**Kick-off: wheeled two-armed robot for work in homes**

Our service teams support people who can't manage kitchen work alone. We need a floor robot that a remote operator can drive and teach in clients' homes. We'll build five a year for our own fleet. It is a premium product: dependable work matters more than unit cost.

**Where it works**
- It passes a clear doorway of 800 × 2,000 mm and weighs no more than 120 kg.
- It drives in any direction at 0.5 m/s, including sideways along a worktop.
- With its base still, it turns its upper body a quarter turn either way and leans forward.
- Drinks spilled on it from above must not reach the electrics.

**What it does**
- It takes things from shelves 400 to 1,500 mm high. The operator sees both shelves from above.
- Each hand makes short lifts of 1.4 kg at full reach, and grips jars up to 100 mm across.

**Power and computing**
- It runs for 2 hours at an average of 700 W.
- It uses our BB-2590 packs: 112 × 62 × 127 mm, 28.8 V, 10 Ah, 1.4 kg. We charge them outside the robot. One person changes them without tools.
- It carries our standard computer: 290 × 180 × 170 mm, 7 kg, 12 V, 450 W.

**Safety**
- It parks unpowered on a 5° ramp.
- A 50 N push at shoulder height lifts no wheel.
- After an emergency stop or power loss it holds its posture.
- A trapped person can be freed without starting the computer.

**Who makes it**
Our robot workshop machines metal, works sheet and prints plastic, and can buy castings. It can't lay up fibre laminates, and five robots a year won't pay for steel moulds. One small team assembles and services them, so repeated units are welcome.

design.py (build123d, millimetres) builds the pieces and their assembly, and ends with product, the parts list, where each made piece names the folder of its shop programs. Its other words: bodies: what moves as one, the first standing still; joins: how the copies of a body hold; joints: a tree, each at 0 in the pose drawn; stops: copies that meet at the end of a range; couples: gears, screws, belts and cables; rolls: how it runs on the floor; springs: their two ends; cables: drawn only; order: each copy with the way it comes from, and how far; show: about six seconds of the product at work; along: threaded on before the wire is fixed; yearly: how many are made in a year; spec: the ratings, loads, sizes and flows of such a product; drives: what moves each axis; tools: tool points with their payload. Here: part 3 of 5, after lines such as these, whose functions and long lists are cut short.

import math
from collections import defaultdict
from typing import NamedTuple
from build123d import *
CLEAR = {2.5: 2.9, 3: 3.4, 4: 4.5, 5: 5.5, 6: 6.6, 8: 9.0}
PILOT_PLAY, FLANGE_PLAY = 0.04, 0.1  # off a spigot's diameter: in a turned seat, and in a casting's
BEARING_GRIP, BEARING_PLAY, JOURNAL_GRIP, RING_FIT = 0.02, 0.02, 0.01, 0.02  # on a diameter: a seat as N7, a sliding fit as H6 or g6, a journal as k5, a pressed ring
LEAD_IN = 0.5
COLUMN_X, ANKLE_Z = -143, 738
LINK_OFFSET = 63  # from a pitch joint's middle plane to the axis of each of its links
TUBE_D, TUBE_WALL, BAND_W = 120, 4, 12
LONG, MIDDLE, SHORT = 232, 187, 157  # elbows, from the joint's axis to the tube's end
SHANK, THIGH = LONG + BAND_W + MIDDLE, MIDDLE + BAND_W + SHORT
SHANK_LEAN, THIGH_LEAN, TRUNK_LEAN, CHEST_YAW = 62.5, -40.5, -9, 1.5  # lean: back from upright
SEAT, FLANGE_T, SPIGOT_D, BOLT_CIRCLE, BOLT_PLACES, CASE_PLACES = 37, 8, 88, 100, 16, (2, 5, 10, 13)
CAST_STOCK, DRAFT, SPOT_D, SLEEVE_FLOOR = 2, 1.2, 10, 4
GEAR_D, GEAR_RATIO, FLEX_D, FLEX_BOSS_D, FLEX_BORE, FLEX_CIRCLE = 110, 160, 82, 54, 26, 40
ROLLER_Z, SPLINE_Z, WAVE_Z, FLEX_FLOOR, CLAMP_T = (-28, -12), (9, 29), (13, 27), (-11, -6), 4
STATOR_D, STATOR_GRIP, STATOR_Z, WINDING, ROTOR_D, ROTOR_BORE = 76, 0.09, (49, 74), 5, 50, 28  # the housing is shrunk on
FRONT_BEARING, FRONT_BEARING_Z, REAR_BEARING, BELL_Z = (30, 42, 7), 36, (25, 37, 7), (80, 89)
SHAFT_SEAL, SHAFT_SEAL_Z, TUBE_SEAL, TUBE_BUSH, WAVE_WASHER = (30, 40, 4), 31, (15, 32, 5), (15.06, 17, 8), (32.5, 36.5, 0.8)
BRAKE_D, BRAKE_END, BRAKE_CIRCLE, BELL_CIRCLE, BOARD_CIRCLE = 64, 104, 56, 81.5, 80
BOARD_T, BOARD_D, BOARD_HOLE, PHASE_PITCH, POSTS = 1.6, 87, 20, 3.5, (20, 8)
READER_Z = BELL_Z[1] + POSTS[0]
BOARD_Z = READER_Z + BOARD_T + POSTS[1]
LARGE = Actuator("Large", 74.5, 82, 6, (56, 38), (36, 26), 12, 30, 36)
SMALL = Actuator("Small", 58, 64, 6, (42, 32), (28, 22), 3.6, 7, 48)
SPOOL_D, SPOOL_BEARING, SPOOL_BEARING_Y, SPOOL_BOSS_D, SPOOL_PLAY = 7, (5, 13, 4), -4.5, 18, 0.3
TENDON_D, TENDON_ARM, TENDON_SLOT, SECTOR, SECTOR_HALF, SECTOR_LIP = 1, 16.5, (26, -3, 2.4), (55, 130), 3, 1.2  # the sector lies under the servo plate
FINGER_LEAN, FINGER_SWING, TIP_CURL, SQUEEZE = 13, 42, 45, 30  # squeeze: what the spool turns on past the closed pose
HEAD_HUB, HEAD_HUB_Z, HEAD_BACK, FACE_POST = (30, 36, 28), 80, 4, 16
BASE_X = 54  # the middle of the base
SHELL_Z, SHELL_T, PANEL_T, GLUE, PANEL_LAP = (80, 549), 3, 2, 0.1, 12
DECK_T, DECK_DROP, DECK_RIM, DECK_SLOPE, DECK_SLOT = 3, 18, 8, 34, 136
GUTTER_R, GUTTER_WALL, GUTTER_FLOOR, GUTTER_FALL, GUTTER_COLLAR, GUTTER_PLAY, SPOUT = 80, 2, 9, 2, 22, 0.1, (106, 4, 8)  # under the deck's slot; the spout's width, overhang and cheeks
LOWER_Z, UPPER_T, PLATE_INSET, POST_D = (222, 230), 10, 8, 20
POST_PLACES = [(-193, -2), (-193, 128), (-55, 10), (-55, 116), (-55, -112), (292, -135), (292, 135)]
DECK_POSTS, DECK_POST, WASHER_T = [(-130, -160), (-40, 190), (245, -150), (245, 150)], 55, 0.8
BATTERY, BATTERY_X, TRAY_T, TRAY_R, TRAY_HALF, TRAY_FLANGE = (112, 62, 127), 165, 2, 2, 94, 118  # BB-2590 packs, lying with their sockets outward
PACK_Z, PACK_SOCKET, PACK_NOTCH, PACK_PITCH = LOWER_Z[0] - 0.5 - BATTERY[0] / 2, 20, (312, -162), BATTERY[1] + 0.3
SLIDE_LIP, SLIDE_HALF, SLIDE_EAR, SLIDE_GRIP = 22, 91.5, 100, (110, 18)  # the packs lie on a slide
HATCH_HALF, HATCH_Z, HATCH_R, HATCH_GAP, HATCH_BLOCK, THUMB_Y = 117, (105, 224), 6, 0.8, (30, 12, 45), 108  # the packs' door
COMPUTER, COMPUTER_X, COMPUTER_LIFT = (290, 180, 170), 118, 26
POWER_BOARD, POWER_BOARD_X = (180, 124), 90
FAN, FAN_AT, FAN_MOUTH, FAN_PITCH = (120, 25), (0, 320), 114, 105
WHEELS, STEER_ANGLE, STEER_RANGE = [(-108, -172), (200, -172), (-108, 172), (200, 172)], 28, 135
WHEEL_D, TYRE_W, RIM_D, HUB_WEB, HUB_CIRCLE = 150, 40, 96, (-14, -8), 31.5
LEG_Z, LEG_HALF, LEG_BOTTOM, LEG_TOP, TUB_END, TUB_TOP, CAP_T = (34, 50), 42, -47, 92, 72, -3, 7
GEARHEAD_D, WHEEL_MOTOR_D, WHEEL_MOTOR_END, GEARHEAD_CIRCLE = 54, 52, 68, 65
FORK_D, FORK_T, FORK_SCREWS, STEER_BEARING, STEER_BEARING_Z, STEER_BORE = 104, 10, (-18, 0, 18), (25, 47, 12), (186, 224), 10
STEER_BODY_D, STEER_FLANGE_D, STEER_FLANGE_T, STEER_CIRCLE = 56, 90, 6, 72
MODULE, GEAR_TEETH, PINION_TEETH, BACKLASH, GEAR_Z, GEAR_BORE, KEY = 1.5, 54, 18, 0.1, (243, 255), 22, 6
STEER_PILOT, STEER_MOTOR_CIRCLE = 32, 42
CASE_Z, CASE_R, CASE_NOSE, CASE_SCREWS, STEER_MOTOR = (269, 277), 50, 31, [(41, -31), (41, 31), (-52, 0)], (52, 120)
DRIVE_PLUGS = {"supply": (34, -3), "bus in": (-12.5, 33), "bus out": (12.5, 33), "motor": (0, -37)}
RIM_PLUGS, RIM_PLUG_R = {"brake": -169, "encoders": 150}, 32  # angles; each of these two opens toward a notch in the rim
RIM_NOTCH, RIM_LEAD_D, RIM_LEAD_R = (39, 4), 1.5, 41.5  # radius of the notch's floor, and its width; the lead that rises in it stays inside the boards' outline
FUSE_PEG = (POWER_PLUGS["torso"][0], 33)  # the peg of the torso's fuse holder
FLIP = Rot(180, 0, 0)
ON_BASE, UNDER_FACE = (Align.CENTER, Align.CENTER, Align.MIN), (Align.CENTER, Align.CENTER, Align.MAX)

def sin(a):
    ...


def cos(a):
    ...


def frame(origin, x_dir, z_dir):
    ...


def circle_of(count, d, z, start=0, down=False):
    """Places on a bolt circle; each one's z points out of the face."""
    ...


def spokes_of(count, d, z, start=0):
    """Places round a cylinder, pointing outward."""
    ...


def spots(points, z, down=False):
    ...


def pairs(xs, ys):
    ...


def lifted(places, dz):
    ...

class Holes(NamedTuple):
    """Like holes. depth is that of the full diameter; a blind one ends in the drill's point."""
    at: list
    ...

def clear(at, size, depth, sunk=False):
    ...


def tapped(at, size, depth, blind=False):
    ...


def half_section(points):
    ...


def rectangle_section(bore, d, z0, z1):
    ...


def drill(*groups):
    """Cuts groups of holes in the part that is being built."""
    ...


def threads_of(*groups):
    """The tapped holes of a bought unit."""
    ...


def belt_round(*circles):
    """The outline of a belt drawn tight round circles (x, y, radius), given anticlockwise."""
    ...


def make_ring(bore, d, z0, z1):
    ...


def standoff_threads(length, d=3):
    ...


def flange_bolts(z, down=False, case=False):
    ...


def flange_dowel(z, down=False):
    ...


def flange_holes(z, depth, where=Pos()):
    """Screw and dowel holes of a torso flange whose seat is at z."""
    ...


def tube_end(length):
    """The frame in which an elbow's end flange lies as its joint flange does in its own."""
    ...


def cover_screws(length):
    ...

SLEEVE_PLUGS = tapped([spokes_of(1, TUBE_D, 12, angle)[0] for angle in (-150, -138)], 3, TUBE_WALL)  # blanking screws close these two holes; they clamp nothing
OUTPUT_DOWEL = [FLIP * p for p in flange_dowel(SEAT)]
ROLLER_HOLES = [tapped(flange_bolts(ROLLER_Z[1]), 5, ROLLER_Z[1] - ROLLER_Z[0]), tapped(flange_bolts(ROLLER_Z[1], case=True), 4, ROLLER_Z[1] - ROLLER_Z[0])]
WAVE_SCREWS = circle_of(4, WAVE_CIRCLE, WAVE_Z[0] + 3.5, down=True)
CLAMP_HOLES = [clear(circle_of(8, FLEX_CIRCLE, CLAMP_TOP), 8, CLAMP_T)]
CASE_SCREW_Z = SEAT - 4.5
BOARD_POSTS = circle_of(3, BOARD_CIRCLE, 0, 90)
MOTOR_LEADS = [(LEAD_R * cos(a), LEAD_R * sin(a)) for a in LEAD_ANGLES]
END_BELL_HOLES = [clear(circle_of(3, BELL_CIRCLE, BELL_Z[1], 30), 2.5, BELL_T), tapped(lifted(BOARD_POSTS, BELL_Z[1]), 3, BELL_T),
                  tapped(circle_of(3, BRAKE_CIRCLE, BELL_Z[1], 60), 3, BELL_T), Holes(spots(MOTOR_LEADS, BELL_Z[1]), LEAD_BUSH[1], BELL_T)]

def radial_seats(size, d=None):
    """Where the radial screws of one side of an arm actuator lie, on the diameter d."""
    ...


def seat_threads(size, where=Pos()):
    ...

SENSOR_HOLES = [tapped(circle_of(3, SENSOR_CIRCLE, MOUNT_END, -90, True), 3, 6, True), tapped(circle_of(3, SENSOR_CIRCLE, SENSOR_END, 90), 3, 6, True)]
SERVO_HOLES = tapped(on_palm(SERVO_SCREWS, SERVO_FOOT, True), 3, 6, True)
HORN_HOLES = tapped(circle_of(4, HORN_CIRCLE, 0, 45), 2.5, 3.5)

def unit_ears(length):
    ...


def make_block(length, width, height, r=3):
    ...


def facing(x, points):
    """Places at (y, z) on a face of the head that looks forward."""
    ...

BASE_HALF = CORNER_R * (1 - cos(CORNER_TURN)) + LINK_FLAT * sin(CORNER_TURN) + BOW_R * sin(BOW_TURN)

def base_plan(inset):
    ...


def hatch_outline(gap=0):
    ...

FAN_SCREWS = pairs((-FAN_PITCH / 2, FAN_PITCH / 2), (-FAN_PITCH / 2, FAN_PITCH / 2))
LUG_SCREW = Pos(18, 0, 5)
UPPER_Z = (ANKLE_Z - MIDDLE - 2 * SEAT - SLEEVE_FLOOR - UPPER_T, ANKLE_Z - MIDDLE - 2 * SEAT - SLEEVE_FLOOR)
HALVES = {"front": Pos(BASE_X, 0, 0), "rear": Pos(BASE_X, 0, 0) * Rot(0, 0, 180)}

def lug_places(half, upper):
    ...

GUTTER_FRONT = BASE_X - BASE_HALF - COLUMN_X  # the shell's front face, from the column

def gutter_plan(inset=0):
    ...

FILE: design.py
def make_gutter():
    """From the foot of the column's sleeve, to which its collar is sealed. It catches what runs off the deck into the slot,
    and its floor, which clears the posts' screws, falls to a spout over the sill of the front notch"""
    (width, overhang, cheek), top = SPOUT, SHELL_Z[1] - DECK_DROP - DECK_T - UPPER_Z[1] - 0.3
    floor = Plane(Pos(GUTTER_FRONT, 0, GUTTER_FLOOR) * Rot(0, -GUTTER_FALL, 0))
    with BuildPart() as room:
        extrude(gutter_plan(GUTTER_WALL), top)
        with Locations((GUTTER_FRONT, 0, 0)):
            Box(6 * overhang, width - 2 * GUTTER_WALL, top, align=ON_BASE)
        split(bisect_by=floor.offset(GUTTER_WALL))
    with BuildPart() as gutter:
        extrude(gutter_plan(), top)
        with Locations((GUTTER_FRONT + overhang, 0, 0)):
            Box(4 * overhang, width, GUTTER_FLOOR + cheek, align=ON_BASE)
        split(bisect_by=floor)
        add(room.part, mode=Mode.SUBTRACT)
        Cylinder(TUBE_D / 2 + GUTTER_PLAY + GUTTER_WALL, GUTTER_COLLAR, align=ON_BASE)
        Cylinder(TUBE_D / 2 + GUTTER_PLAY, top, align=ON_BASE, mode=Mode.SUBTRACT)
    return gutter.part


# ================================================================ chassis
DRIVES_X = (WHEELS[0][0] + WHEELS[1][0]) / 2
LOWER_UNITS = [("Wheel drive", "two-axis brushless servo drive 28 V 2 x 10 A, brake output, CAN", (100, 30, 80), 260, [(DRIVES_X, y, 0) for y in (-195, -150, 150, 195)]),
               ("Arm controller", "arm controller 24 V 10 A, Ethernet and RS-485", (90, 40, 80), 350, [(-125, -45, 0), (-125, -92, 0)]),
               ("Network switch", "Ethernet switch with Wi-Fi radio, 8 ports, 12 V 8 W", (86, 60, 26), 240, [(-124, 62, 0)])]

UPPER_UNITS = [("Computer converter", "DC-DC converter 28 V to 12 V 600 W", (150, 80, 36), 650, [(100, -140, 0)]),
               ("Arm converter", "DC-DC converter 28 V to 24 V 400 W", (150, 80, 36), 600, [(100, 140, 0)]),
               ("Contactor", "DC contactor 100 A with mirror contact, coil 18 to 36 V with diode and precharge relay", (54, 48, 44), 300, [(218, 88, 90), (270, 88, 90)]),
               ("Braking resistor", "braking chopper with resistor 36 V 100 W", (60, 34, 26), 180, [(215, -90, 90)]),
               ("Safety relay", "two-channel safety relay 18 to 36 V with delayed contacts, feedback input and radio stop receiver", (90, 70, 26), 220, [(-110, -75, 0)]),
               ("Inertial sensor", "inertial sensor 5 V, USB", (36, 26, 12), 20, [(-32, -55, 90)])]
POWER_POSTS = pairs((6 - POWER_BOARD[0] / 2, 0, POWER_BOARD[0] / 2 - 6), (6 - POWER_BOARD[1] / 2, POWER_BOARD[1] / 2 - 6))
BATTERY_TRAY_SCREWS = pairs((BATTERY_X - 88, BATTERY_X + 88), (9 - TRAY_FLANGE, TRAY_FLANGE - 9))
COMPUTER_TRAY_SCREWS = pairs((COMPUTER_X - 120, COMPUTER_X + 115), (9 - TRAY_FLANGE, TRAY_FLANGE - 9))
COMPUTER_SCREWS = pairs((-120, 120), (-65, 65))
PACK_END, DOOR_X = BATTERY[2] + 0.15, BASE_X + BASE_HALF - SHELL_T  # from the tray's middle to a pack's face; the inside of the door
PACK_PLUG, BAR = (36, 24, round(DOOR_X - BATTERY_X - PACK_END, 1) - 0.1), (20, 50, 3, 180)
BAR_AT = Pos(BATTERY_X - PACK_END - 0.1 - PACK_PLUG[2] - BAR[2], 0, LOWER_Z[0])
BAR_SCREWS = spots(pairs((12,), (-PACK_PITCH / 2, PACK_PITCH / 2)), -BAR[2], True)
SOCKET_Z, PLUG_SCREWS = PACK_Z + PACK_SOCKET, pairs((-12, 12), (0,))
PLUG_PLACES = [(k * PACK_PITCH + y, SOCKET_Z) for k in (-1, 0, 1) for y, _ in PLUG_SCREWS]
BLOCKS, BLOCK_SCREWS = spots(pairs((DOOR_X,), (-THUMB_Y, THUMB_Y)), LOWER_Z[0]), spots(pairs((-24, -11), (0,)), 0)


def module_at(k):
    """The fixed part of a wheel module; its steering motor lies toward the middle of the base."""
    x, y = WHEELS[k]
    return Pos(x, y, 0) * Rot(0, 0, 0 if x < BASE_X else 180)


def plan_of(places_, z):
    return spots([(p.position.X, p.position.Y) for p in places_], z)


def ears_of(units):
    return [Pos(x, y, 0) * Rot(0, 0, turn) * ear for _, _, size, _, where in units for x, y, turn in where for ear in unit_ears(size[0])]


def lug_screws(upper):
    return [p * LUG_SCREW for half in HALVES for p in lug_places(half, upper)]


STEER_TOP = LOWER_Z[1] + STEER_FLANGE_T
LOWER_T = LOWER_Z[1] - LOWER_Z[0]
LOWER_HOLES = [clear(spots(POST_PLACES, LOWER_Z[1]), 8, LOWER_T),
               tapped(plan_of([module_at(k) * p for k in range(4) for p in circle_of(4, STEER_CIRCLE, 0, 45) + spots(CASE_SCREWS, 0)], LOWER_Z[1]), 5, LOWER_T),
               tapped(plan_of(ears_of(LOWER_UNITS) + lug_screws(False) + spots(BATTERY_TRAY_SCREWS + COMPUTER_TRAY_SCREWS, 0) + [BAR_AT * p for p in BAR_SCREWS], LOWER_Z[1]), 4, LOWER_T),
               clear(plan_of([block * p for block in BLOCKS for p in BLOCK_SCREWS], LOWER_Z[1]), 4, LOWER_T)]
UPPER_HOLES = [clear(spots(POST_PLACES, UPPER_Z[1]), 8, UPPER_T), *flange_holes(SEAT + SLEEVE_FLOOR, UPPER_T, Pos(COLUMN_X, LINK_OFFSET, UPPER_Z[1] + SEAT + SLEEVE_FLOOR) * FLIP),
               tapped(plan_of(ears_of(UPPER_UNITS) + lug_screws(True) + spots(DECK_POSTS, 0), UPPER_Z[1]), 4, UPPER_T),
               tapped(spots([(x + POWER_BOARD_X, y) for x, y in POWER_POSTS], UPPER_Z[1]), 3, UPPER_T)]


def make_lower_plate():
    with BuildPart() as plate:
        with BuildSketch(Plane.XY.offset(LOWER_Z[0])):
            add(Pos(BASE_X, 0) * base_plan(PLATE_INSET))
            with Locations(*WHEELS):
                Circle(STEER_BODY_D / 2 + 0.25, mode=Mode.SUBTRACT)
            with Locations((BATTERY_X - 56, 0), (BATTERY_X + 56, 0)):  # air passes the packs and rises here
                RectangleRounded(84, 170, 10, mode=Mode.SUBTRACT)
            with Locations((-17, 0)):  # for air, and for the front packs' leads
                RectangleRounded(50, 170, 10, mode=Mode.SUBTRACT)
            with Locations(PACK_NOTCH):  # for the rear packs' leads
                RectangleRounded(36, 28, 8, mode=Mode.SUBTRACT)
        extrude(amount=LOWER_T)
        drill(*LOWER_HOLES)
    return plate.part


def make_upper_plate():
    with BuildPart() as plate:
        with BuildSketch(Plane.XY.offset(UPPER_Z[0])):
            add(Pos(BASE_X, 0) * base_plan(PLATE_INSET))
            with Locations((COLUMN_X, LINK_OFFSET)):
                Circle(SPIGOT_D / 2 + 0.25, mode=Mode.SUBTRACT)
            with Locations((245, 5)):  # for air
                Circle(38, mode=Mode.SUBTRACT)
            with Locations(*pairs((POWER_BOARD_X,), (-78, 78))):  # for cables
                RectangleRounded(170, 32, 10, mode=Mode.SUBTRACT)
            with Locations((POWER_BOARD_X, 0)):
                RectangleRounded(160, 70, 10, mode=Mode.SUBTRACT)
            with Locations(*pairs((130,), (-208, 208)), (-60, -175)):
                RectangleRounded(110, 44, 10, mode=Mode.SUBTRACT)
        extrude(amount=UPPER_T)
        drill(*UPPER_HOLES)
    return plate.part


POST_LENGTH = UPPER_Z[0] - LOWER_Z[1]
POST_HOLES = [tapped([Pos(0, 0, POST_LENGTH), FLIP], 8, 20, True)]


def make_post():
    with BuildPart() as post:
        Cylinder(POST_D / 2, POST_LENGTH, align=ON_BASE)
        drill(*POST_HOLES)
    return post.part


def make_tray(length, depth, screws_at, more=()):
    """A hat section along X: its flanges lie on z = 0, and the inside of its crown is depth above them."""
    inner, outer = TRAY_HALF, TRAY_HALF + TRAY_T
    half = [(inner, depth), (inner, 0), (TRAY_FLANGE, 0), (TRAY_FLANGE, TRAY_T), (outer, TRAY_T), (outer, depth + TRAY_T)]
    with BuildPart() as tray:
        with BuildSketch(Plane.YZ) as hat:
            Polygon(*half, *[(-y, z) for y, z in half[::-1]], align=None)
            for (y, z), r in ((half[0], TRAY_R), (half[4], TRAY_R), (half[1], TRAY_R + TRAY_T), (half[5], TRAY_R + TRAY_T)):
                fillet([v for v in hat.vertices() if abs(abs(v.X) - y) + abs(v.Y - z) < 0.01], r)
        extrude(amount=length / 2, both=True)
        drill(clear(spots(screws_at, TRAY_T) + spots(more, depth + TRAY_T), 4, TRAY_T))
    return tray.part


BATTERY_TRAY = (2 * BATTERY[2], BATTERY[0] + 0.5 + TRAY_T, [(x - BATTERY_X, y) for x, y in BATTERY_TRAY_SCREWS])
COMPUTER_TRAY = (COMPUTER[0] - 10, COMPUTER_LIFT - TRAY_T, [(x - COMPUTER_X, y) for x, y in COMPUTER_TRAY_SCREWS], COMPUTER_SCREWS)


def make_battery_tray():
    return make_tray(*BATTERY_TRAY)


def make_computer_tray():
    return make_tray(*COMPUTER_TRAY)


def slide_plan(front):
    """From the tray's middle, and so far toward the front. Its ears stop against the tray's end; the slot takes four fingers."""
    ears, end = BATTERY[2] + 0.2, DOOR_X - BATTERY_X - 0.5
    half = [(-front, SLIDE_HALF), (ears, SLIDE_HALF), (ears, SLIDE_EAR), (end, SLIDE_EAR)]
    with BuildSketch() as plan:
        Polygon(*[(x, -y) for x, y in half], *half[::-1], align=None)
        fillet(plan.vertices().group_by(Axis.X)[-1], 5)
        with Locations(((ears + end) / 2 - 1, 0)):
            SlotOverall(*SLIDE_GRIP, rotation=90, mode=Mode.SUBTRACT)
    return plan.sketch


def make_battery_slide():
    """The six packs lie on it. Drawn back by hand, its lip pulls the front three off their plugs, and brings them out through the door behind the others."""
    lip = -PACK_END - TRAY_R
    with BuildPart() as slide:
        with BuildSketch(Plane.XZ) as profile:
            Polygon((lip - TRAY_T, 0), (0, 0), (0, TRAY_T), (lip, TRAY_T), (lip, SLIDE_LIP), (lip - TRAY_T, SLIDE_LIP), align=None)
            for corner, r in (((lip, TRAY_T), TRAY_R), ((lip - TRAY_T, 0), TRAY_R + TRAY_T)):
                fillet(profile.vertices().sort_by_distance(corner)[0], r)
        extrude(amount=SLIDE_HALF, both=True)
        extrude(slide_plan(PACK_END), TRAY_T, dir=(0, 0, 1))
    return slide.part


BAR_HOLES = [clear(lifted([p * FLIP for p in BAR_SCREWS], BAR[2]), 4, BAR[2]), clear(facing(0, [(y, z - LOWER_Z[0]) for y, z in PLUG_PLACES]), 3, BAR[2])]


def make_battery_bar():
    """Angle that carries the plugs of the three front packs."""
    width, drop, wall, length = BAR
    with BuildPart() as bar:
        with BuildSketch(Plane.XZ):
            Polygon((0, 0), (0, -drop), (wall, -drop), (wall, -wall), (width, -wall), (width, 0), align=None)
        extrude(amount=length / 2, both=True)
        drill(*BAR_HOLES)
    return bar.part


def make_battery_door():
    """Carries the plugs of the three rear packs, and so holds all six in their tray."""
    with BuildPart() as door:
        with BuildSketch():
            add(hatch_outline(HATCH_GAP))
            with Locations(*PLUG_PLACES):
                Circle(CLEAR[3] / 2, mode=Mode.SUBTRACT)
            with Locations(*pairs((-THUMB_Y, THUMB_Y), (SOCKET_Z,))):
                Circle(CLEAR[5] / 2, mode=Mode.SUBTRACT)
        extrude(amount=SHELL_T)
    return door.part


DOOR_BLOCK_HOLES = [tapped(BLOCK_SCREWS, 4, 10, True), tapped([Pos(0, 0, SOCKET_Z - LOWER_Z[0]) * Rot(0, 90, 0)], 5, 11, True)]


def make_door_block():
    with BuildPart() as block:
        Box(*HATCH_BLOCK, align=(Align.MAX, Align.CENTER, Align.MAX))
        drill(*DOOR_BLOCK_HOLES)
    return block.part


def make_thumb_screw():
    with BuildPart() as screw:
        revolve(half_section([(0, -12), (5, -12, 0.6), (5, 0), (10, 0), (10, 7.5), (20, 7.5, 0.4), (20, 11.5, 0.4), (0, 11.5)]), Axis.Z)
    return screw.part


PACK_PLUG_HOLES = tapped(spots(PLUG_SCREWS, 0, True), 3, 7, True)


def make_pack_plug():
    """Its nose floats, and finds the pack's socket as the two are pushed together."""
    with BuildPart() as plug:
        add(make_block(*PACK_PLUG))
        revolve(half_section([(0, PACK_PLUG[2]), (19.6, PACK_PLUG[2]), (19.6, PACK_PLUG[2] + 7, 1.5), (0, PACK_PLUG[2] + 7)]), Axis.Z)
        drill(PACK_PLUG_HOLES)
    return plug.part


def make_battery():
    with BuildPart() as pack:
        with BuildSketch():
            RectangleRounded(*BATTERY[:2], 4)
        extrude(amount=BATTERY[2])
        chamfer(pack.edges().group_by(Axis.Z)[0], 1)
        with Locations((PACK_SOCKET, 0, BATTERY[2])):
            Cylinder(10, 16, mode=Mode.SUBTRACT)
    return pack.part


COMPUTER_HOLES = tapped(spots(COMPUTER_SCREWS, 0, True), 4, 8, True)


def make_computer():
    with BuildPart() as computer:
        add(make_block(*COMPUTER, 6))
        with Locations(*[Pos(x, k * COMPUTER[1] / 2, COMPUTER[2] / 2) * Rot(90, 0, 0) for x, k in pairs((-70, 70), (1, -1))]):  # its own fans
            Cylinder(56, 6, mode=Mode.SUBTRACT)
        drill(COMPUTER_HOLES)
    return computer.part


FAN_HOLES = tapped(spots(FAN_SCREWS, 0, True), 4, 10, True)


def make_fan():
    with BuildPart() as fan:
        with BuildSketch():
            RectangleRounded(FAN[0], FAN[0], 5)
            Circle(FAN_MOUTH / 2, mode=Mode.SUBTRACT)
            Circle(22)
            Rectangle(FAN_MOUTH + 2, 3, rotation=45)
            Rectangle(FAN_MOUTH + 2, 3, rotation=-45)
        extrude(amount=FAN[1])
        for z in (0, FAN[1] - 1.5):
            with BuildSketch(Plane.XY.offset(z)):
                for r in (51, 44, 37, 30):
                    Circle(r)
                    Circle(r - 1.5, mode=Mode.SUBTRACT)
            extrude(amount=1.5)
        drill(FAN_HOLES)
    return fan.part


def make_stop_button():
    """Panel face at z = 0; the contact block lies below."""
    with BuildPart() as button:
        revolve(half_section([(0, 30), (40, 30, 4), (40, 20), (22, 16), (22, 8), (29, 8, 1), (29, 0), (22, 0), (22, -36), (0, -36)]), Axis.Z)
    return button.part


def make_key_switch():
    with BuildPart() as switch:
        revolve(half_section([(0, 14), (18, 14, 1), (18, 8), (29, 8, 1), (29, 0), (22, 0), (22, -36), (0, -36)]), Axis.Z)
        with Locations((0, 0, 14)):
            Box(8, 2, 12, align=UNDER_FACE, mode=Mode.SUBTRACT)
    return switch.part


def make_selector_switch():
    with BuildPart() as switch:
        revolve(half_section([(0, 8), (29, 8, 1), (29, 0), (22, 0), (22, -36), (0, -36)]), Axis.Z)
        with BuildSketch(Plane.XY.offset(8)):
            SlotOverall(22, 6)
        extrude(amount=10)
    return switch.part


def make_power_board():
    with BuildPart() as board:
        with BuildSketch():
            RectangleRounded(*POWER_BOARD, 3)
            with Locations(*POWER_POSTS):
                Circle(1.6, mode=Mode.SUBTRACT)
            with Locations(FUSE_PEG):
                Circle(1.2, mode=Mode.SUBTRACT)
        extrude(amount=BOARD_T)
    return board.part


# ================================================================ wheel module
def make_tyre():
    r, half = WHEEL_D / 2, TYRE_W / 2
    with BuildPart() as tyre:
        with BuildSketch(Plane.XZ) as section:
            with Locations((RIM_D / 2 + 0.05, 0)):
                Rectangle(r - RIM_D / 2 - 0.05, TYRE_W, align=(Align.MIN, Align.CENTER))
            fillet(section.vertices().group_by(Axis.X)[-1], 14)
        revolve(axis=Axis.Z)
        with Locations(*[p for k in (1, -1) for p in circle_of(30, WHEEL_D, k * 11, 3 * k + 3)]):  # tread
            Box(5, 2.5, 14, mode=Mode.SUBTRACT)
    return tyre.part


WHEEL_HUB = [(20, HUB_WEB[0], LEAD_IN), (RIM_D - 8, HUB_WEB[0]), (RIM_D - 8, -TYRE_W / 2, LEAD_IN), (RIM_D, -TYRE_W / 2, LEAD_IN), (RIM_D, TYRE_W / 2 - 2, LEAD_IN),
             (RIM_D - 7, TYRE_W / 2 - 2, LEAD_IN), (RIM_D - 7, HUB_WEB[1]), (20, HUB_WEB[1], LEAD_IN)]
WHEEL_HUB_HOLES = [clear(circle_of(6, HUB_CIRCLE, HUB_WEB[0], down=True), 5, HUB_WEB[1] - HUB_WEB[0]), Holes(circle_of(6, 64, HUB_WEB[0], 30, True), 12, HUB_WEB[1] - HUB_WEB[0])]


def make_wheel_hub():
    with BuildPart() as hub:
        revolve(half_section(WHEEL_HUB), Axis.Z)
        drill(*WHEEL_HUB_HOLES)
    return hub.part


GEARHEAD_SCREWS = circle_of(4, GEARHEAD_CIRCLE, LEG_Z[0] - 5, 45, True)
WHEEL_FLANGE_HOLES = tapped(circle_of(6, HUB_CIRCLE, HUB_WEB[1], down=True), 5, 9)


def make_wheel_gearmotor():
    with BuildPart() as motor:
        revolve(half_section([(0, 4), (42.1, 4), (42.1, -4), (GEARHEAD_D, -4, 1), (GEARHEAD_D, LEG_Z[0] - 5), (74, LEG_Z[0] - 5), (74, LEG_Z[0]), (WHEEL_MOTOR_D - PILOT_PLAY, LEG_Z[0]),
                              (WHEEL_MOTOR_D - PILOT_PLAY, WHEEL_MOTOR_END, 2), (0, WHEEL_MOTOR_END)]), Axis.Z)
        drill(clear(GEARHEAD_SCREWS, 5, 5))
    return motor.part


def make_wheel_flange():
    with BuildPart() as flange:
        revolve(half_section([(0, HUB_WEB[1] - 3), (20 - PILOT_PLAY, HUB_WEB[1] - 3, LEAD_IN), (20 - PILOT_PLAY, HUB_WEB[1]), (42, HUB_WEB[1]), (42, 3.9), (0, 3.9)]), Axis.Z)
        drill(WHEEL_FLANGE_HOLES)
    return flange.part


CAP_SCREWS = pairs((5 - LEG_HALF, LEG_HALF - 5), (TUB_TOP - 7,))
LEG_MIDDLE = sum(LEG_Z) / 2
WHEEL_BRACKET_HOLES = [tapped(circle_of(4, GEARHEAD_CIRCLE, LEG_Z[0], 45, True), 5, 10, True), tapped(spots(CAP_SCREWS, TUB_END), 3, 7, True),
                       Holes([Pos(11, LEG_TOP - 26, LEG_Z[0]) * FLIP], 8, LEG_Z[1] - LEG_Z[0]), tapped([Pos(x, LEG_TOP, LEG_MIDDLE) * Rot(-90, 0, 0) for x in FORK_SCREWS], 6, 12, True)]


def leg_outline():
    with BuildSketch() as outline:
        Polygon((-LEG_HALF, LEG_BOTTOM), (LEG_HALF, LEG_BOTTOM), (LEG_HALF, TUB_TOP + 12), (31, LEG_TOP), (-31, LEG_TOP), (-LEG_HALF, TUB_TOP + 12), align=None)
        fillet(outline.vertices(), 3)
    return outline.sketch


def tub_outline():
    """The guard round the lower half of the motor."""
    with BuildSketch() as outline:
        add(leg_outline())
        with Locations((0, TUB_TOP)):
            Rectangle(100, 200, align=(Align.CENTER, Align.MIN), mode=Mode.SUBTRACT)
        Circle(WHEEL_MOTOR_D / 2 + 5, mode=Mode.SUBTRACT)
    return outline.sketch


def make_wheel_bracket():
    with BuildPart() as bracket:
        extrude(Pos(0, 0, LEG_Z[0]) * leg_outline(), LEG_Z[1] - LEG_Z[0], dir=(0, 0, 1))
        extrude(Pos(0, 0, LEG_Z[1]) * tub_outline(), TUB_END - LEG_Z[1], dir=(0, 0, 1))
        revolve(half_section([(0, LEG_Z[0]), (WHEEL_MOTOR_D + 1, LEG_Z[0]), (WHEEL_MOTOR_D, LEG_Z[0] + LEAD_IN), (WHEEL_MOTOR_D, LEG_Z[1]), (0, LEG_Z[1])]), Axis.Z, mode=Mode.SUBTRACT)
        drill(*WHEEL_BRACKET_HOLES)
    return bracket.part


def make_wheel_cover():
    with BuildPart() as cover:
        with BuildSketch(Plane.XY.offset(TUB_END)):
            with Locations((0, LEG_BOTTOM)):
                RectangleRounded(2 * LEG_HALF, TUB_TOP - LEG_BOTTOM, 3, align=(Align.CENTER, Align.MIN))
            with Locations((0, TUB_TOP - 5)):
                RectangleRounded(60, 20, 4, align=(Align.CENTER, Align.MIN), mode=Mode.SUBTRACT)
        extrude(amount=CAP_T)
        fillet(cover.edges().group_by(Axis.Z)[-1], 1.5)
        with Locations(*spots(CAP_SCREWS, TUB_END + CAP_T - 2)):
            Cylinder(3.1, 3, align=ON_BASE, mode=Mode.SUBTRACT)
        drill(clear(spots(CAP_SCREWS, TUB_END + CAP_T - 2), 3, CAP_T - 2))
    return cover.part


FORK_Z, STEER_JOURNAL = WHEEL_D / 2 + LEG_TOP, STEER_BEARING[0] - BEARING_PLAY
STEER_SPACER = (STEER_BEARING[0] + 0.2, 30, STEER_BEARING_Z[0] + STEER_BEARING[2], STEER_BEARING_Z[1])  # the nut clamps gear, inner rings and spacer against the shaft's shoulder
NUT_D, NUT_TOP, RELIEF_D, RELIEF_Z, STEER_END = 20, GEAR_Z[1] + 10, 18.4, (GEAR_Z[1] - 2.5, GEAR_Z[1] + 0.5), CASE_Z[1] + 12
STEER_SHAFT = [(STEER_BORE, FORK_Z, 3), (FORK_D, FORK_Z, LEAD_IN), (FORK_D, FORK_Z + FORK_T, LEAD_IN), (30, FORK_Z + FORK_T), (30, STEER_BEARING_Z[0], 0.3), (STEER_JOURNAL, STEER_BEARING_Z[0]),
               (STEER_JOURNAL, STEER_TOP - 0.5, LEAD_IN), (GEAR_BORE - PILOT_PLAY, STEER_TOP - 0.5), (GEAR_BORE - PILOT_PLAY, RELIEF_Z[0], LEAD_IN), (RELIEF_D, RELIEF_Z[0]), (RELIEF_D, RELIEF_Z[1]), (NUT_D, RELIEF_Z[1]),
               (NUT_D, NUT_TOP + 1, 0.8), (15 - PILOT_PLAY, NUT_TOP + 1), (15 - PILOT_PLAY, STEER_END, LEAD_IN), (STEER_BORE, STEER_END, LEAD_IN)]
STEER_SHAFT_HOLES = [clear(spots(pairs(FORK_SCREWS, (-LEG_MIDDLE,)), FORK_Z, True), 6, FORK_T)]
KEY_LENGTH, KEY_DEPTH, KEY_SEAT = 14, 3.5, KEY - 0.02  # DIN 6885 A 6 x 6, in a P9 seat
KEY_AT = Pos(GEAR_BORE / 2 - KEY_DEPTH, 0, STEER_TOP + 8) * Rot(0, 90, 0)


def make_key(width=KEY):
    with BuildPart() as key:
        with BuildSketch():
            SlotOverall(KEY_LENGTH, width)
        extrude(amount=KEY)
    return key.part


def make_steering_shaft():
    with BuildPart() as shaft:
        revolve(half_section(STEER_SHAFT), Axis.Z)
        add(KEY_AT * make_key(KEY_SEAT), mode=Mode.SUBTRACT)
        drill(*STEER_SHAFT_HOLES)
    return shaft.part


# The lower outer ring is pressed in, and carries the robot. The upper one slides, and has play under it, so that the nut can't load the balls.
STEER_SEAT, SLIDING_SEAT, SLIDING_Z = STEER_BEARING[1] - BEARING_GRIP, STEER_BEARING[1] + BEARING_PLAY, STEER_BEARING_Z[1] - 0.1
STEER_HOUSING = [(STEER_SEAT, STEER_BEARING_Z[0], LEAD_IN), (STEER_BODY_D, STEER_BEARING_Z[0], LEAD_IN), (STEER_BODY_D, LOWER_Z[1]), (STEER_FLANGE_D - PILOT_PLAY, LOWER_Z[1], LEAD_IN),
                 (STEER_FLANGE_D - PILOT_PLAY, STEER_TOP, LEAD_IN), (SLIDING_SEAT, STEER_TOP, LEAD_IN), (SLIDING_SEAT, SLIDING_Z), (43, SLIDING_Z),
                 (43, STEER_BEARING_Z[0] + STEER_BEARING[2]), (STEER_SEAT, STEER_BEARING_Z[0] + STEER_BEARING[2])]
STEER_HOUSING_HOLES = [clear(circle_of(4, STEER_CIRCLE, STEER_TOP, 45), 5, STEER_FLANGE_T)]


def make_steering_spacer():
    return make_ring(*STEER_SPACER)


def make_steering_housing():
    with BuildPart() as housing:
        revolve(half_section(STEER_HOUSING), Axis.Z)
        drill(*STEER_HOUSING_HOLES)
    return housing.part


def involute_outline(teeth):
    """20 degree involute teeth, the first on +X."""
    pitch = MODULE * teeth / 2
    base, tip, root = pitch * cos(20), pitch + MODULE, pitch - 1.25 * MODULE
    roll = lambda r: math.degrees(math.sqrt(max(r / base, 1) ** 2 - 1) - math.acos(min(base / r, 1)))
    half = lambda r: 90 / teeth - math.degrees(BACKLASH / 2 / pitch) + roll(pitch) - roll(r)
    at = lambda r, a: (r * cos(a), r * sin(a))
    radii, edges = [root + (tip - root) * k / 5 for k in range(6)], []
    for a in [360 * k / teeth for k in range(teeth)]:
        edges += [Edge.make_spline([at(r, a + side * half(r)) for r in radii]) for side in (-1, 1)]
        edges += [Edge.make_three_point_arc(at(tip, a - half(tip)), at(tip, a), at(tip, a + half(tip))),
                  Edge.make_three_point_arc(at(root, a + half(root)), at(root, a + 180 / teeth), at(root, a + 360 / teeth - half(root)))]
    return Face(Wire(edges))


GEAR_TIP, PINION_TIP, CENTRES = MODULE * (GEAR_TEETH + 2), MODULE * (PINION_TEETH + 2), MODULE * (GEAR_TEETH + PINION_TEETH) / 2
STEER_GEAR = [(GEAR_BORE, STEER_TOP, LEAD_IN), (32, STEER_TOP, LEAD_IN), (32, GEAR_Z[0]), (GEAR_TIP, GEAR_Z[0]), (GEAR_TIP, GEAR_Z[1]), (GEAR_BORE, GEAR_Z[1], LEAD_IN)]
KEYWAY_TO = GEAR_BORE / 2 + 2.8
PINION_Z = (GEAR_Z[0] - 1, GEAR_Z[1] + 1)
PINION = [(10, PINION_Z[0], 0.3), (PINION_TIP, PINION_Z[0]), (PINION_TIP, PINION_Z[1]), (20, PINION_Z[1]), (20, PINION_Z[1] + 8, LEAD_IN), (10, PINION_Z[1] + 8, LEAD_IN)]
PINION_HOLES = [tapped(spokes_of(1, 20, PINION_Z[1] + 4), 5, 5.8)]


def make_gear(profile, teeth, z0, z1):
    with BuildPart() as gear:
        revolve(half_section(profile), Axis.Z)
        revolve(rectangle_section(MODULE * (teeth - 3), MODULE * (teeth + 3), z0, z1), Axis.Z, mode=Mode.SUBTRACT)
        with BuildSketch(Plane.XY.offset(z0)):
            add(involute_outline(teeth))
            Circle(MODULE * (teeth - 4) / 2, mode=Mode.SUBTRACT)
        extrude(amount=z1 - z0)
    return gear.part


def make_steering_gear():
    with BuildPart() as gear:
        add(make_gear(STEER_GEAR, GEAR_TEETH, *GEAR_Z))
        with Locations((0, 0, STEER_TOP)):
            Box(KEYWAY_TO, KEY, GEAR_Z[1] - STEER_TOP, align=(Align.MIN, Align.CENTER, Align.MIN), mode=Mode.SUBTRACT)
    return gear.part


def make_steering_pinion():
    with BuildPart() as pinion:
        add(make_gear(PINION, PINION_TEETH, *PINION_Z))
        drill(*PINION_HOLES)
    return pinion.part


ENCODER_SCREWS, CASE_T = pairs((0,), (-26, 26)), CASE_Z[1] - CASE_Z[0]
STEER_MOTOR_SCREWS = [Pos(CENTRES, 0, 0) * p for p in circle_of(4, STEER_MOTOR_CIRCLE, CASE_Z[0], 45, True)]
GEAR_CASE_HOLES = [clear(spots(CASE_SCREWS, LOWER_Z[1], True), 5, CASE_Z[1] - LOWER_Z[1]), clear(STEER_MOTOR_SCREWS, 4, CASE_T), tapped(spots(ENCODER_SCREWS, CASE_Z[0], True), 3, CASE_T),
                   Holes([Pos(0, 0, CASE_Z[0]) * FLIP], 17, CASE_T)]


def case_outline():
    with BuildSketch() as outline:
        add(belt_round((0, 0, CASE_R), (CENTRES, 0, CASE_NOSE)))
        add(belt_round((0, 0, CASE_R), (CASE_SCREWS[2][0], 0, 7)))
    return outline.sketch


def case_pocket():
    with BuildSketch() as pocket:
        Circle(STEER_FLANGE_D / 2)
        with Locations((CENTRES, 0)):
            Circle(25.5)
    return pocket.sketch


def make_gear_case():
    """Closes over the gears. The housing's flange centres it, and it carries the motor and the encoder."""
    with BuildPart() as case:
        extrude(Pos(0, 0, LOWER_Z[1]) * case_outline(), CASE_Z[1] - LOWER_Z[1], dir=(0, 0, 1))
        extrude(Pos(0, 0, LOWER_Z[1]) * case_pocket(), CASE_Z[0] - LOWER_Z[1], dir=(0, 0, 1), mode=Mode.SUBTRACT)
        with Locations((CENTRES, 0, CASE_Z[0])):
            Cylinder(STEER_PILOT / 2, CASE_T, align=ON_BASE, mode=Mode.SUBTRACT)
        drill(*GEAR_CASE_HOLES)
    return case.part


STEER_MOTOR_HOLES = tapped(circle_of(4, STEER_MOTOR_CIRCLE, CASE_Z[1], 45, True), 4, 8, True)


def make_steering_gearmotor():
    d, top = STEER_MOTOR[0], CASE_Z[1] + STEER_MOTOR[1]
    with BuildPart() as motor:
        revolve(half_section([(10.1, CASE_Z[1] - 3), (STEER_PILOT - PILOT_PLAY, CASE_Z[1] - 3, LEAD_IN), (STEER_PILOT - PILOT_PLAY, CASE_Z[1]), (d, CASE_Z[1]), (d, top - 62), (d - 12, top - 62), (d - 12, top - 14),
                              (d - 16, top - 14), (d - 16, top, 1), (0, top), (0, CASE_Z[1] + 15), (10.1, CASE_Z[1] + 15)]), Axis.Z)
        drill(STEER_MOTOR_HOLES)
    return motor.part


def make_steering_motor_shaft():
    with BuildPart() as shaft:
        revolve(half_section([(0, PINION_Z[0]), (9.98, PINION_Z[0], LEAD_IN), (9.98, CASE_Z[1] + 14.9), (0, CASE_Z[1] + 14.9)]), Axis.Z)
        with Locations((4, 0, PINION_Z[0])):
            Box(3, 10, 22, align=(Align.MIN, Align.CENTER, Align.MIN), mode=Mode.SUBTRACT)
    return shaft.part


def make_steering_encoder():
    with BuildPart() as encoder:
        revolve(rectangle_section(22.1, 42, CASE_Z[1], STEER_END), Axis.Z)
        with BuildSketch(Plane.XY.offset(CASE_Z[1])):
            SlotOverall(62, 10, rotation=90)
            Circle(15, mode=Mode.SUBTRACT)
        extrude(amount=2)
        drill(clear(spots(ENCODER_SCREWS, CASE_Z[1] + 2), 3, 2))
    return encoder.part


# ================================================================ where each copy stands, what moves it, and when it goes in
places, bodies = defaultdict(list), defaultdict(list, base=[])
pieces, joins, joints, couples, drives, cables, springs, stops, tools, order = {}, [], [], [], [], [], [], [], [], []
ALUMINIUM, ALLOY, STEEL, NYLON = "aluminium 6061-T6", "aluminium 7075-T6", "alloy steel 42CrMo4", "PA12"
BLACK, WHITE, CARBON, CORD = "#0c0c0e paint", "#f2f0ee paint", "#252128 paint", "#e8e8e8 plastic"


def made(name, material, finish, folder=None, **more):
    pieces[name] = {"folder": folder or name.lower().replace(" ", "_"), "material": material, "finish": finish, **more}


def bought(name, what, finish=None, material=None, grams=None, **more):
    given = {"finish": finish, "material": material, "grams": grams, **more}
    pieces[name] = {"bought": what, **{key: value for key, value in given.items() if value}}


def put(piece, body, where):
    """Places a copy, and gives its name."""
    places[piece].append(where)
    bodies[body].append(f"{piece}-{len(places[piece])}")
    return bodies[body][-1]


def point(where, x=0, y=0, z=0):
    return [round(v, 3) for v in (where * Pos(x, y, z)).position]


def way(where, x=0, y=0, z=1):
    return [round(v, 5) for v in (where * Pos(x, y, z)).position - where.position]


def step(copies, where, travel):
    """A step of the assembly: the copies come along the z of where, from above it, or from below if travel is negative."""
    return {"put": [copies] if isinstance(copies, str) else copies, "from": way(where, z=math.copysign(1, travel)), "travel": abs(travel)}


def group(name, steps):
    return {"group": name, "steps": steps}


def screws(kind, d, length, body, seats, where=Pos(), travel=0, lock="thread lock"):
    """Places screws on their seats, and gives the steps that drive them."""
    name = {"ISO4762": "Cap screw", "ISO7380": "Button screw", "ISO10642": "Countersunk screw"}[kind] + f" M{d}x{length}, {lock}"
    bought(name, f"{kind} M{d}x{length}", "stainless steel" if kind != "ISO4762" and d == 3 else None)
    ways = defaultdict(list)
    for seat in seats:
        ways[tuple(round(v, 3) + 0.0 for v in way(where * seat))].append((put(name, body, where * seat), where * seat))
    return [step([copy for copy, _ in like], like[0][1], travel or length + 2) for like in ways.values()]


def hinge(name, on, moves, where, span=None, **more):
    joints.append({"name": name, "type": "hinge", "on": on, "moves": moves, "at": point(where), "axis": way(where), **({"range": list(span)} if span else {}), **more})


def cable(d, *through, finish="black rubber"):
    """through: (body, frame, point, direction), both in that frame."""
    cables.append({"d": d, "finish": finish, "through": [[body, point(where, *at), way(where, *Vector(heading).normalized())] for body, where, at, heading in through]})


# ---------------------------------------------------------------- torso
for size in ("Long", "Middle", "Short"):
    made(f"{size} elbow", "aluminium A356", BLACK)
    made(f"{size} cover", NYLON, WHITE)
made("Access film", "PET", "#0c0c0e plastic")
made("Link band", ALUMINIUM, "#0c0c0e anodised aluminium")
made("Yaw sleeve", ALUMINIUM, "#0c0c0e anodised aluminium")
made("Output flange", ALLOY, "aluminium")
made("Gear ring", ALUMINIUM, "#0c0c0e anodised aluminium")
made("Motor housing", ALUMINIUM, "aluminium")
made("End bell", ALUMINIUM, "aluminium")
made("Cable tube", "stainless steel 304", "stainless steel")
made("Clamp ring", STEEL, "blackened steel")
made("Rotor shaft", STEEL, "steel")
made("Drive board", "FR4", "green plastic")
# The gear set's outside diameter, bolt circles and mass are the catalogue's
STRAIN_WAVE, ROLLERS = "strain wave gear set, size 32, 160:1 (CSG-32-160-2A)", "crossed roller bearing 26 x 110 x 18 with mounting holes"
FRAMELESS, BRAKE = "frameless brushless motor 76 x 25, 28 V, 0.24 N m/A, 2.1 N m rated, 6 N m peak", "spring-applied brake 24 V 7 W, 3 N m"
bought("Circular spline", STRAIN_WAVE, "steel", "steel", 520)
bought("Flexspline", STRAIN_WAVE, "steel", "steel", 130)
bought("Wave generator", STRAIN_WAVE, "steel", "steel", 240)
bought("Crossed roller outer ring", ROLLERS, "blackened steel", "steel", 440, threads=threads_of(*ROLLER_HOLES))
bought("Crossed roller inner ring", ROLLERS, "steel", "steel", 500)
bought("Torso stator", FRAMELESS, "copper", "steel", 430)
bought("Torso rotor", FRAMELESS, "steel", "steel", 170)
bought("Brake body", BRAKE, "blackened steel", "steel", 250)
bought("Brake disc", BRAKE, "#6b5a45 plastic", "steel", 25)
bought("Output seal", "lip seal 80 x 88 x 4", "black rubber", "rubber NBR", 6)
bought("Shaft seal", "lip seal 30 x 40 x 4", "black rubber", "rubber NBR", 3)
bought("Tube seal", "lip seal 15 x 32 x 5", "black rubber", "rubber NBR", 3)
bought("Tube bush", "polymer plain bush 15 x 17 x 8", "#d8c860 plastic", "acetal (POM)", 0.6)
bought("Tube liner", "PTFE sleeve 12 x 11", "white plastic", "PTFE", 6)
bought("Wave washer", "wave spring washer 36.5 x 32.5, free height 2, 60 N at 0.8", "steel", "spring steel", 0.6)
bought("Front bearing inner ring", "ball bearing 6806 C3, 30 x 42 x 7", "steel", "steel", 10)
bought("Front bearing outer ring", "ball bearing 6806 C3, 30 x 42 x 7", "steel", "steel", 16)
bought("Rear bearing inner ring", "BEARING 6805")
bought("Rear bearing outer ring", "BEARING 6805")
bought("Motor encoder ring", "absolute encoder ring, magnetic, 17 bit, 21 x 40", "#3a3a3a plastic", "steel", 14)
bought("Output encoder ring", "absolute encoder ring, magnetic, 19 bit, 14 x 40", "#3a3a3a plastic", "steel", 16)
bought("Encoder reader", "dual encoder read head board 5 V 0.2 A, BiSS", "green plastic", "FR4", 20)
bought("Lead bush", "insulating bush 4 x 2.4 x 9", "white plastic", "PPS-GF40", 0.1)
for length in (16, 28):
    bought(f"Dowel 4x{length}", f"ISO2338 4x{length}")

for length in (*POSTS, FACE_POST):
    bought(f"Standoff M3x{length}", f"hexagon standoff M3 x {length}, male and female", "brass", "brass", length / 6, threads=standoff_threads(length))


def torso_actuator(name, on, moves, case, output, span):
    """case and output: (body, frame of its flange). Gives the group that is built on the bench."""
    (fixed, at), (turning, out), rotor = case, (output[0], output[1] * FLIP), f"{name} rotor"
    flange, housing, shaft = put("Output flange", turning, out), put("Motor housing", fixed, at), put("Rotor shaft", rotor, at)
    rollers = [put("Crossed roller outer ring", fixed, at), put("Crossed roller inner ring", turning, out)]
    seals = put("Output seal", fixed, at * Pos(0, 0, ROLLER_Z[0])), put("Shaft seal", fixed, at * Pos(0, 0, SHAFT_SEAL_Z + SHAFT_SEAL[2]) * FLIP)
    front = [put(f"Front bearing {ring} ring", body, at * Pos(0, 0, FRONT_BEARING_Z)) for ring, body in (("inner", rotor), ("outer", fixed))]
    rear = [put(f"Rear bearing {ring} ring", body, at * Pos(0, 0, BELL_Z[0])) for ring, body in (("inner", rotor), ("outer", fixed))]
    stator, magnets, bell = put("Torso stator", fixed, at), put("Torso rotor", rotor, at), put("End bell", fixed, at)
    flex, wave, tube = put("Flexspline", turning, out), put("Wave generator", rotor, at), put("Cable tube", turning, out)
    rings = put("Motor encoder ring", rotor, at), put("Output encoder ring", turning, out)
    dowels = put("Dowel 4x16", fixed, at * flange_dowel(SPLINE_Z[1])[0]), put("Dowel 4x16", turning, out * OUTPUT_DOWEL[0] * Pos(0, 0, -FLANGE_T))
    bushes = [put("Lead bush", fixed, at * p) for p in spots(MOTOR_LEADS, BELL_Z[0])]
    steady, inner_seal, liner = put("Tube bush", rotor, at), put("Tube seal", rotor, at * Pos(0, 0, WAVE_Z[0]) * FLIP), put("Tube liner", turning, out)
    joins.extend([bush, bell, "glue"] for bush in bushes)
    joins.extend([[seals[0], rollers[0], "press"], [seals[1], housing, "press"], [stator, housing, "press"], [magnets, shaft, "glue"], [tube, flange, "glue"],
                  [front[0], shaft, "glue"], [front[1], housing, "glue"], [rear[0], shaft, "press"],  # the rear outer ring slides, under the wave washer
                  [rings[0], shaft, "glue"], [rings[1], tube, "glue"],  # with a retaining compound of medium strength, so that they can be pulled
                  [dowels[0], housing, "press"], [dowels[1], flange, "press"], [steady, shaft, "press"], [inner_seal, wave, "press"], [liner, tube, "press"]])
    gear = [step(flange, at, 10), step(dowels[1], at, -20), step(tube, at, 170), step(liner, at, 170),
            group(f"{name} bearing", [step(rollers, at, 10), step(seals[0], at, -10)]), step(f"@{name} bearing", at, 150),
            step(flex, at, 130), step(put("Clamp ring", turning, out), at, 130), *screws("ISO4762", 8, 40, turning, CLAMP_HOLES[0].at, out),
            step(put("Gear ring", fixed, at), at, 130), step(put("Circular spline", fixed, at), at, 110)]
    motor = [step(housing, at, 10), step(dowels[0], at, 20), step(seals[1], at, -10), step(stator, at, 40),
             group(f"{name} shaft", [step(shaft, at, 10), step(steady, at, 10), step(front, at, -25), step(magnets, at, 65), step(rear, at, 30)]), step(f"@{name} shaft", at, 65),
             step(put("Wave washer", fixed, at), at, 25), group(f"{name} end bell", [step(bell, at, 10), step(bushes, at, 12)]), step(f"@{name} end bell", at, 35),
             *screws("ISO4762", 2.5, 16, fixed, END_BELL_HOLES[0].at, at), step(wave, at, -20), *screws("ISO4762", 3, 12, rotor, WAVE_SCREWS, at, 25), step(inner_seal, at, -10),
             step([put("Brake body", fixed, at), put("Brake disc", rotor, at)], at, 25),
             *screws("ISO4762", 3, 20, fixed, circle_of(3, BRAKE_CIRCLE, BRAKE_END, 60), at), step(rings[0], at, 10)]
    boards = [step([put(f"Standoff M3x{POSTS[0]}", fixed, at * p) for p in lifted(BOARD_POSTS, BELL_Z[1])], at, 10),
              step(put("Encoder reader", fixed, at * Pos(0, 0, READER_Z)), at, 15), step(rings[1], at, 10),
              step([put(f"Standoff M3x{POSTS[1]}", fixed, at * p) for p in lifted(BOARD_POSTS, READER_Z + BOARD_T)], at, 10),
              step(put("Drive board", fixed, at * Pos(0, 0, BOARD_Z)), at, 10), *screws("ISO4762", 3, 6, fixed, lifted(BOARD_POSTS, BOARD_Z + BOARD_T), at)]
    hinge(name, on, moves, at, span)
    hinge(rotor, fixed, rotor, at)
    couples.append({"follows": rotor, "drive": name, "ratio": -GEAR_RATIO if fixed == on else GEAR_RATIO, "between": [wave, flex], "unit": True})
    # The gear is rated 178 N m at 2000 rpm, which is 240 N m at these 800 rpm; the motor gives 2.1 N m x 160 x 0.75 = 252 N m, with 20 V of back EMF.
    # The peak is the gear's limit: the board allows 17 A, and the brake slips at the same 480 N m. Each flange's twelve screws hold 630 N m by friction.
    drives.append({"joint": name, "by": [stator, magnets], "rated": 240, "peak": 480, "speed": 30, "brake": True})
    for k, (lead_at, colour) in enumerate(zip(MOTOR_LEADS, ("red", "yellow", "black"))):  # phases, to their plug under the board
        pin = ((k - 1) * PHASE_PITCH, DRIVE_PLUGS["motor"][1])
        cable(2, (fixed, at, (*lead_at, STATOR_Z[1] + WINDING), (0, 0, 1)), (fixed, at, (*lead_at, BELL_Z[1]), (0, 0, 1)), (fixed, at, (*pin, BRAKE_END + 2), (0, 0, 1)),
              (fixed, at, (*pin, BOARD_Z), (0, 0, 1)), finish=f"{colour} rubber")
    for plug, z, finish in (("brake", BRAKE_END - 3, "blue rubber"), ("encoders", READER_Z + BOARD_T + 1, "grey rubber")):  # up through the boards' notches, so that they pass the spigot's bore
        rim, top, bend = at * Rot(0, 0, RIM_PLUGS[plug]), BOARD_Z + BOARD_T + 2, 3 * RIM_LEAD_D
        cable(RIM_LEAD_D, *[(fixed, rim, (r, 0, z), (1, 0, 0)) for r in (BRAKE_D / 2, RIM_LEAD_R - bend)], *[(fixed, rim, (RIM_LEAD_R, 0, level), (0, 0, 1)) for level in (z + bend, top - bend)],
              *[(fixed, rim, (r, 0, top), (-1, 0, 0)) for r in (RIM_LEAD_R - bend, RIM_PLUG_R + 2)], finish=finish)
    return group(f"{name} actuator", [*gear, group(f"{name} motor", motor), step(f"@{name} motor", at, 110),
                                      *screws("ISO4762", 4, 55, fixed, flange_bolts(CASE_SCREW_Z, case=True), at), *boards])


ELBOW_NAMES = {LONG: "Long", MIDDLE: "Middle", SHORT: "Short"}
cover_steps = []


def elbow_at(joint, lean, side):
    return frame(joint, (sin(lean), 0, cos(lean)), (0, side, 0))


def elbow(body, length, where):
    cover_steps.extend([step(put(f"{ELBOW_NAMES[length]} cover", body, where), where, 60), *screws("ISO4762", 3, 10, body, lifted(cover_screws(length), 3), where)])
    return put(f"{ELBOW_NAMES[length]} elbow", body, where)


def yaw_sleeve(body, where):
    """Gives the copy, and the steps that drive the two small screws in its side."""
    return put("Yaw sleeve", body, where), screws("ISO7380", 3, TUBE_WALL, body, SLEEVE_PLUGS.at, where)


def flange_screws(body, where, length, extra=0):
    return screws("ISO4762", 5, length, body, flange_bolts(SEAT + FLANGE_T + extra), where)


def tube_screws(body, where, elbow_copy, length):
    """The screws of a middle elbow's end flange go straight in, over the cover's seam or through the access holes; a film then closes these."""
    film = put("Access film", body, where)
    joins.append([film, elbow_copy, "glue"])
    return [*screws("ISO4762", 5, length, body, flange_bolts(SEAT + FLANGE_T), where * tube_end(MIDDLE), MIDDLE + TUBE_D / 2 + length), step(film, where * Rot(0, 90, 0), -45)]


def long_link(body, middle, other, length):
    """A middle elbow and another of the given length, each at its frame, on a band."""
    end = middle * tube_end(MIDDLE)
    at = end * Pos(0, 0, SEAT - BAND_W / 2)
    band, dowel, far, near = put("Link band", body, at), put("Dowel 4x28", body, at * flange_dowel(-14)[0]), elbow(body, length, other), elbow(body, MIDDLE, middle)
    joins.append([dowel, band, "press"])
    return group(body, [step(band, at, 10), step(dowel, end, 25), step(far, end, -20), step(near, end, 20), *tube_screws(body, middle, near, 30)])


ANKLE = Vector(COLUMN_X, 0, ANKLE_Z)
KNEE = ANKLE + Vector(sin(SHANK_LEAN), 0, cos(SHANK_LEAN)) * SHANK
HIP = KNEE + Vector(sin(THIGH_LEAN), 0, cos(THIGH_LEAN)) * THIGH
COLUMN, SHANK_FOOT, SHANK_HEAD = elbow_at(ANKLE, 180, 1), elbow_at(ANKLE, SHANK_LEAN, -1), elbow_at(KNEE, SHANK_LEAN + 180, -1)
THIGH_FOOT, THIGH_HEAD, TRUNK = elbow_at(KNEE, THIGH_LEAN, 1), elbow_at(HIP, THIGH_LEAN + 180, 1), elbow_at(HIP, TRUNK_LEAN, -1)
PEDESTAL = Pos(COLUMN_X, LINK_OFFSET, ANKLE_Z - MIDDLE - SEAT) * FLIP
CHEST = Pos(HIP.X, -LINK_OFFSET, HIP.Z) * Rot(0, TRUNK_LEAN, 0) * Pos(0, 0, MIDDLE + SEAT) * Rot(0, 0, CHEST_YAW)
COLUMN_END, TRUNK_END = COLUMN * tube_end(MIDDLE), TRUNK * tube_end(MIDDLE)
KNEE_BEND, HIP_BEND = SHANK_LEAN - THIGH_LEAN, TRUNK_LEAN - THIGH_LEAN

# The torso's ranges are the controller's, which also keeps links apart, and keeps swivel and waist together within 180 degrees for the outside bundle's sake.
# The column stands ahead of the front tyres, so the robot could overturn itself. The controller allows only poses that stay standing on a slope of 10 degrees, with the load that the wrists measure:
# the centre of mass lies inside the tyres by 0.18 of its height, some 130 mm, and a push of 70 N at the shoulders doesn't lift a wheel, also when the brakes have frozen the pose.
# So it stands up with shank and thigh leaning back 14 degrees, and 18 with both hands loaded. It drives at 0.5 m/s and 1 m/s2 at most
swivel = torso_actuator("swivel", "base", "column", ("base", PEDESTAL), ("column", COLUMN_END), (-170, 170))
column, trunk = elbow("column", MIDDLE, COLUMN), elbow("trunk", MIDDLE, TRUNK)
torso_steps = [
    step(column, COLUMN_END, 30), *tube_screws("column", COLUMN, column, 16),
    torso_actuator("ankle", "column", "shank", ("shank", SHANK_FOOT), ("column", COLUMN), (SHANK_LEAN - 90, SHANK_LEAN + 90)),
    step("@ankle actuator", COLUMN, -60), *flange_screws("column", COLUMN, 16),
    long_link("shank", SHANK_HEAD, SHANK_FOOT, LONG), step("@shank", SHANK_FOOT, 135), *flange_screws("shank", SHANK_FOOT, 70),
    torso_actuator("knee", "shank", "thigh", ("thigh", THIGH_FOOT), ("shank", SHANK_HEAD), (KNEE_BEND - 150, KNEE_BEND + 150)),
    step("@knee actuator", SHANK_HEAD, -60), *flange_screws("shank", SHANK_HEAD, 16),
    long_link("thigh", THIGH_FOOT, THIGH_HEAD, SHORT), step("@thigh", THIGH_FOOT, 135), *flange_screws("thigh", THIGH_FOOT, 70),
    torso_actuator("hip", "thigh", "trunk", ("trunk", TRUNK), ("thigh", THIGH_HEAD), (HIP_BEND - 120, HIP_BEND + 120)),
    step("@hip actuator", THIGH_HEAD, -60), *flange_screws("thigh", THIGH_HEAD, 16),
    torso_actuator("waist", "trunk", "chest", ("trunk", TRUNK_END), ("chest", CHEST), (-170, 170)),
    group("trunk", [step(trunk, TRUNK, 10), step("@waist actuator", TRUNK_END, -100), *tube_screws("trunk", TRUNK, trunk, 70)]),
    step("@trunk", TRUNK, 135), *flange_screws("trunk", TRUNK, 70)]


# ---------------------------------------------------------------- arms
for name in ("Shoulder shell", "Upper arm shell", "Forearm shell", "Wrist shell"):
    made(name, "aluminium A356", CARBON)
for size, grams, what in ((LARGE, 570, "K-75+, 136:1"), (SMALL, 357, "K-58, 110:1")):
    made(f"{size.name} ring", NYLON, "#8e8e94 plastic", flexible=True)
    unit = f"servo actuator {what}, 24 V brushless motor, strain wave gear, encoder, torque sensor, drive and slip ring"
    bought(f"{size.name} actuator case", unit, "aluminium", "aluminium", 0.7 * grams, threads=threads_of(seat_threads(size)))
    bought(f"{size.name} actuator output", unit, "aluminium", "aluminium", 0.3 * grams, threads=threads_of(seat_threads(size)))
made("Left wrist can", ALUMINIUM, "#26262a anodised aluminium", "wrist_can")
made("Right wrist can", ALUMINIUM, "#33220f anodised aluminium", "wrist_can")
made("Sensor mount", ALUMINIUM, "#26262a anodised aluminium")
made("Tool adapter", ALUMINIUM, "aluminium")
made("Spool", ALLOY, "aluminium")
made("Finger pad", "rubber NBR", "black rubber")
made("Servo plate", ALUMINIUM, "#1f5fae anodised aluminium")
made("Gripper frame", NYLON, "#ece8de plastic")
made("Finger", NYLON, "#ece8de plastic")
made("Fingertip A", NYLON, "#242226 plastic")
made("Fingertip B", NYLON, "#242226 plastic")
# Servo and sensor are of the MX-64 and the Mini45 class
SERVO_UNIT = "smart servo 58 x 40 x 30, 12 V, 200:1 gearbox, absolute encoder, 6 N m stall"
bought("Gripper servo", SERVO_UNIT, "black plastic", "PA6-GF30", 120, threads=threads_of(SERVO_HOLES))
bought("Servo horn", SERVO_UNIT, "aluminium", "aluminium", 6, threads=threads_of(HORN_HOLES))
bought("Force sensor", "six-axis force and torque sensor, 45 x 16", "stainless steel", "stainless steel 304", 92, threads=threads_of(*SENSOR_HOLES))
bought("Wrist interface", "tool interface module, 24 V in, 12 V 5 A out, six strain gauge channels, RS-485", "black plastic", "PBT-GF30", 22)
bought("Insert M3", "INSERT M3x4")
bought("Sensor lead bush", "insulating bush 9 x 7.6 x 5", "white plastic", "PPS-GF40", 0.1)
bought("Servo lead bush", "insulating bush 5 x 4 x 6", "white plastic", "PPS-GF40", 0.1)
bought("Plate bush", "insulating bush 7 x 5 x 3", "black plastic", "PA6", 0.1)
bought("Pivot sleeve", "spacer sleeve 6 x 3.2 x 18", "stainless steel", "stainless steel 304", 3)
bought("Knuckle pin", "ISO2338 3x16")
bought("Guide pin", "ISO2338 3x20")
bought("Spool bearing inner ring", "BEARING 695")
bought("Spool bearing outer ring", "BEARING 695")
# The knuckle's 34 N mm outweigh the opening spring's pull on the tendon, so a fingertip curls only when its finger is held up.
bought("Knuckle spring", "torsion spring, music wire 0.9, 6.4 across, 5 coils, free angle 25 degrees open", "steel", "spring steel", 0.6)
bought("Opening spring", "tension spring, wire 0.5, 5 across, free length 32, 0.14 N/mm", "stainless steel", "stainless spring steel 301", 1.5)
OPEN = round(FINGER_SWING * TENDON_ARM / ((SPOOL_D + TENDON_D) / 2))  # of the spool


def arm_joint(name, size, case, output, on, axis, span):
    """case, output: (body, frame whose z points into that body's socket). Gives the unit's two copies."""
    unit = [put(f"{size.name} actuator {part}", *side) for part, side in (("case", case), ("output", output))]
    hinge(name, on, case[0] if output[0] == on else output[0], axis, span)
    drives.append({"joint": name, "by": unit, "rated": size.rated, "peak": size.peak, "speed": size.speed, "brake": False})
    return unit


def radial_screws(size, body, where, travel=0):
    return screws("ISO10642", 3, 8, body, radial_seats(size), where, travel)


def joint_ring(size, body, where, shell):
    ring = put(f"{size.name} ring", body, where)
    joins.append([ring, shell, "clamp"])
    return {"put": [ring], "in_place": "opened"}
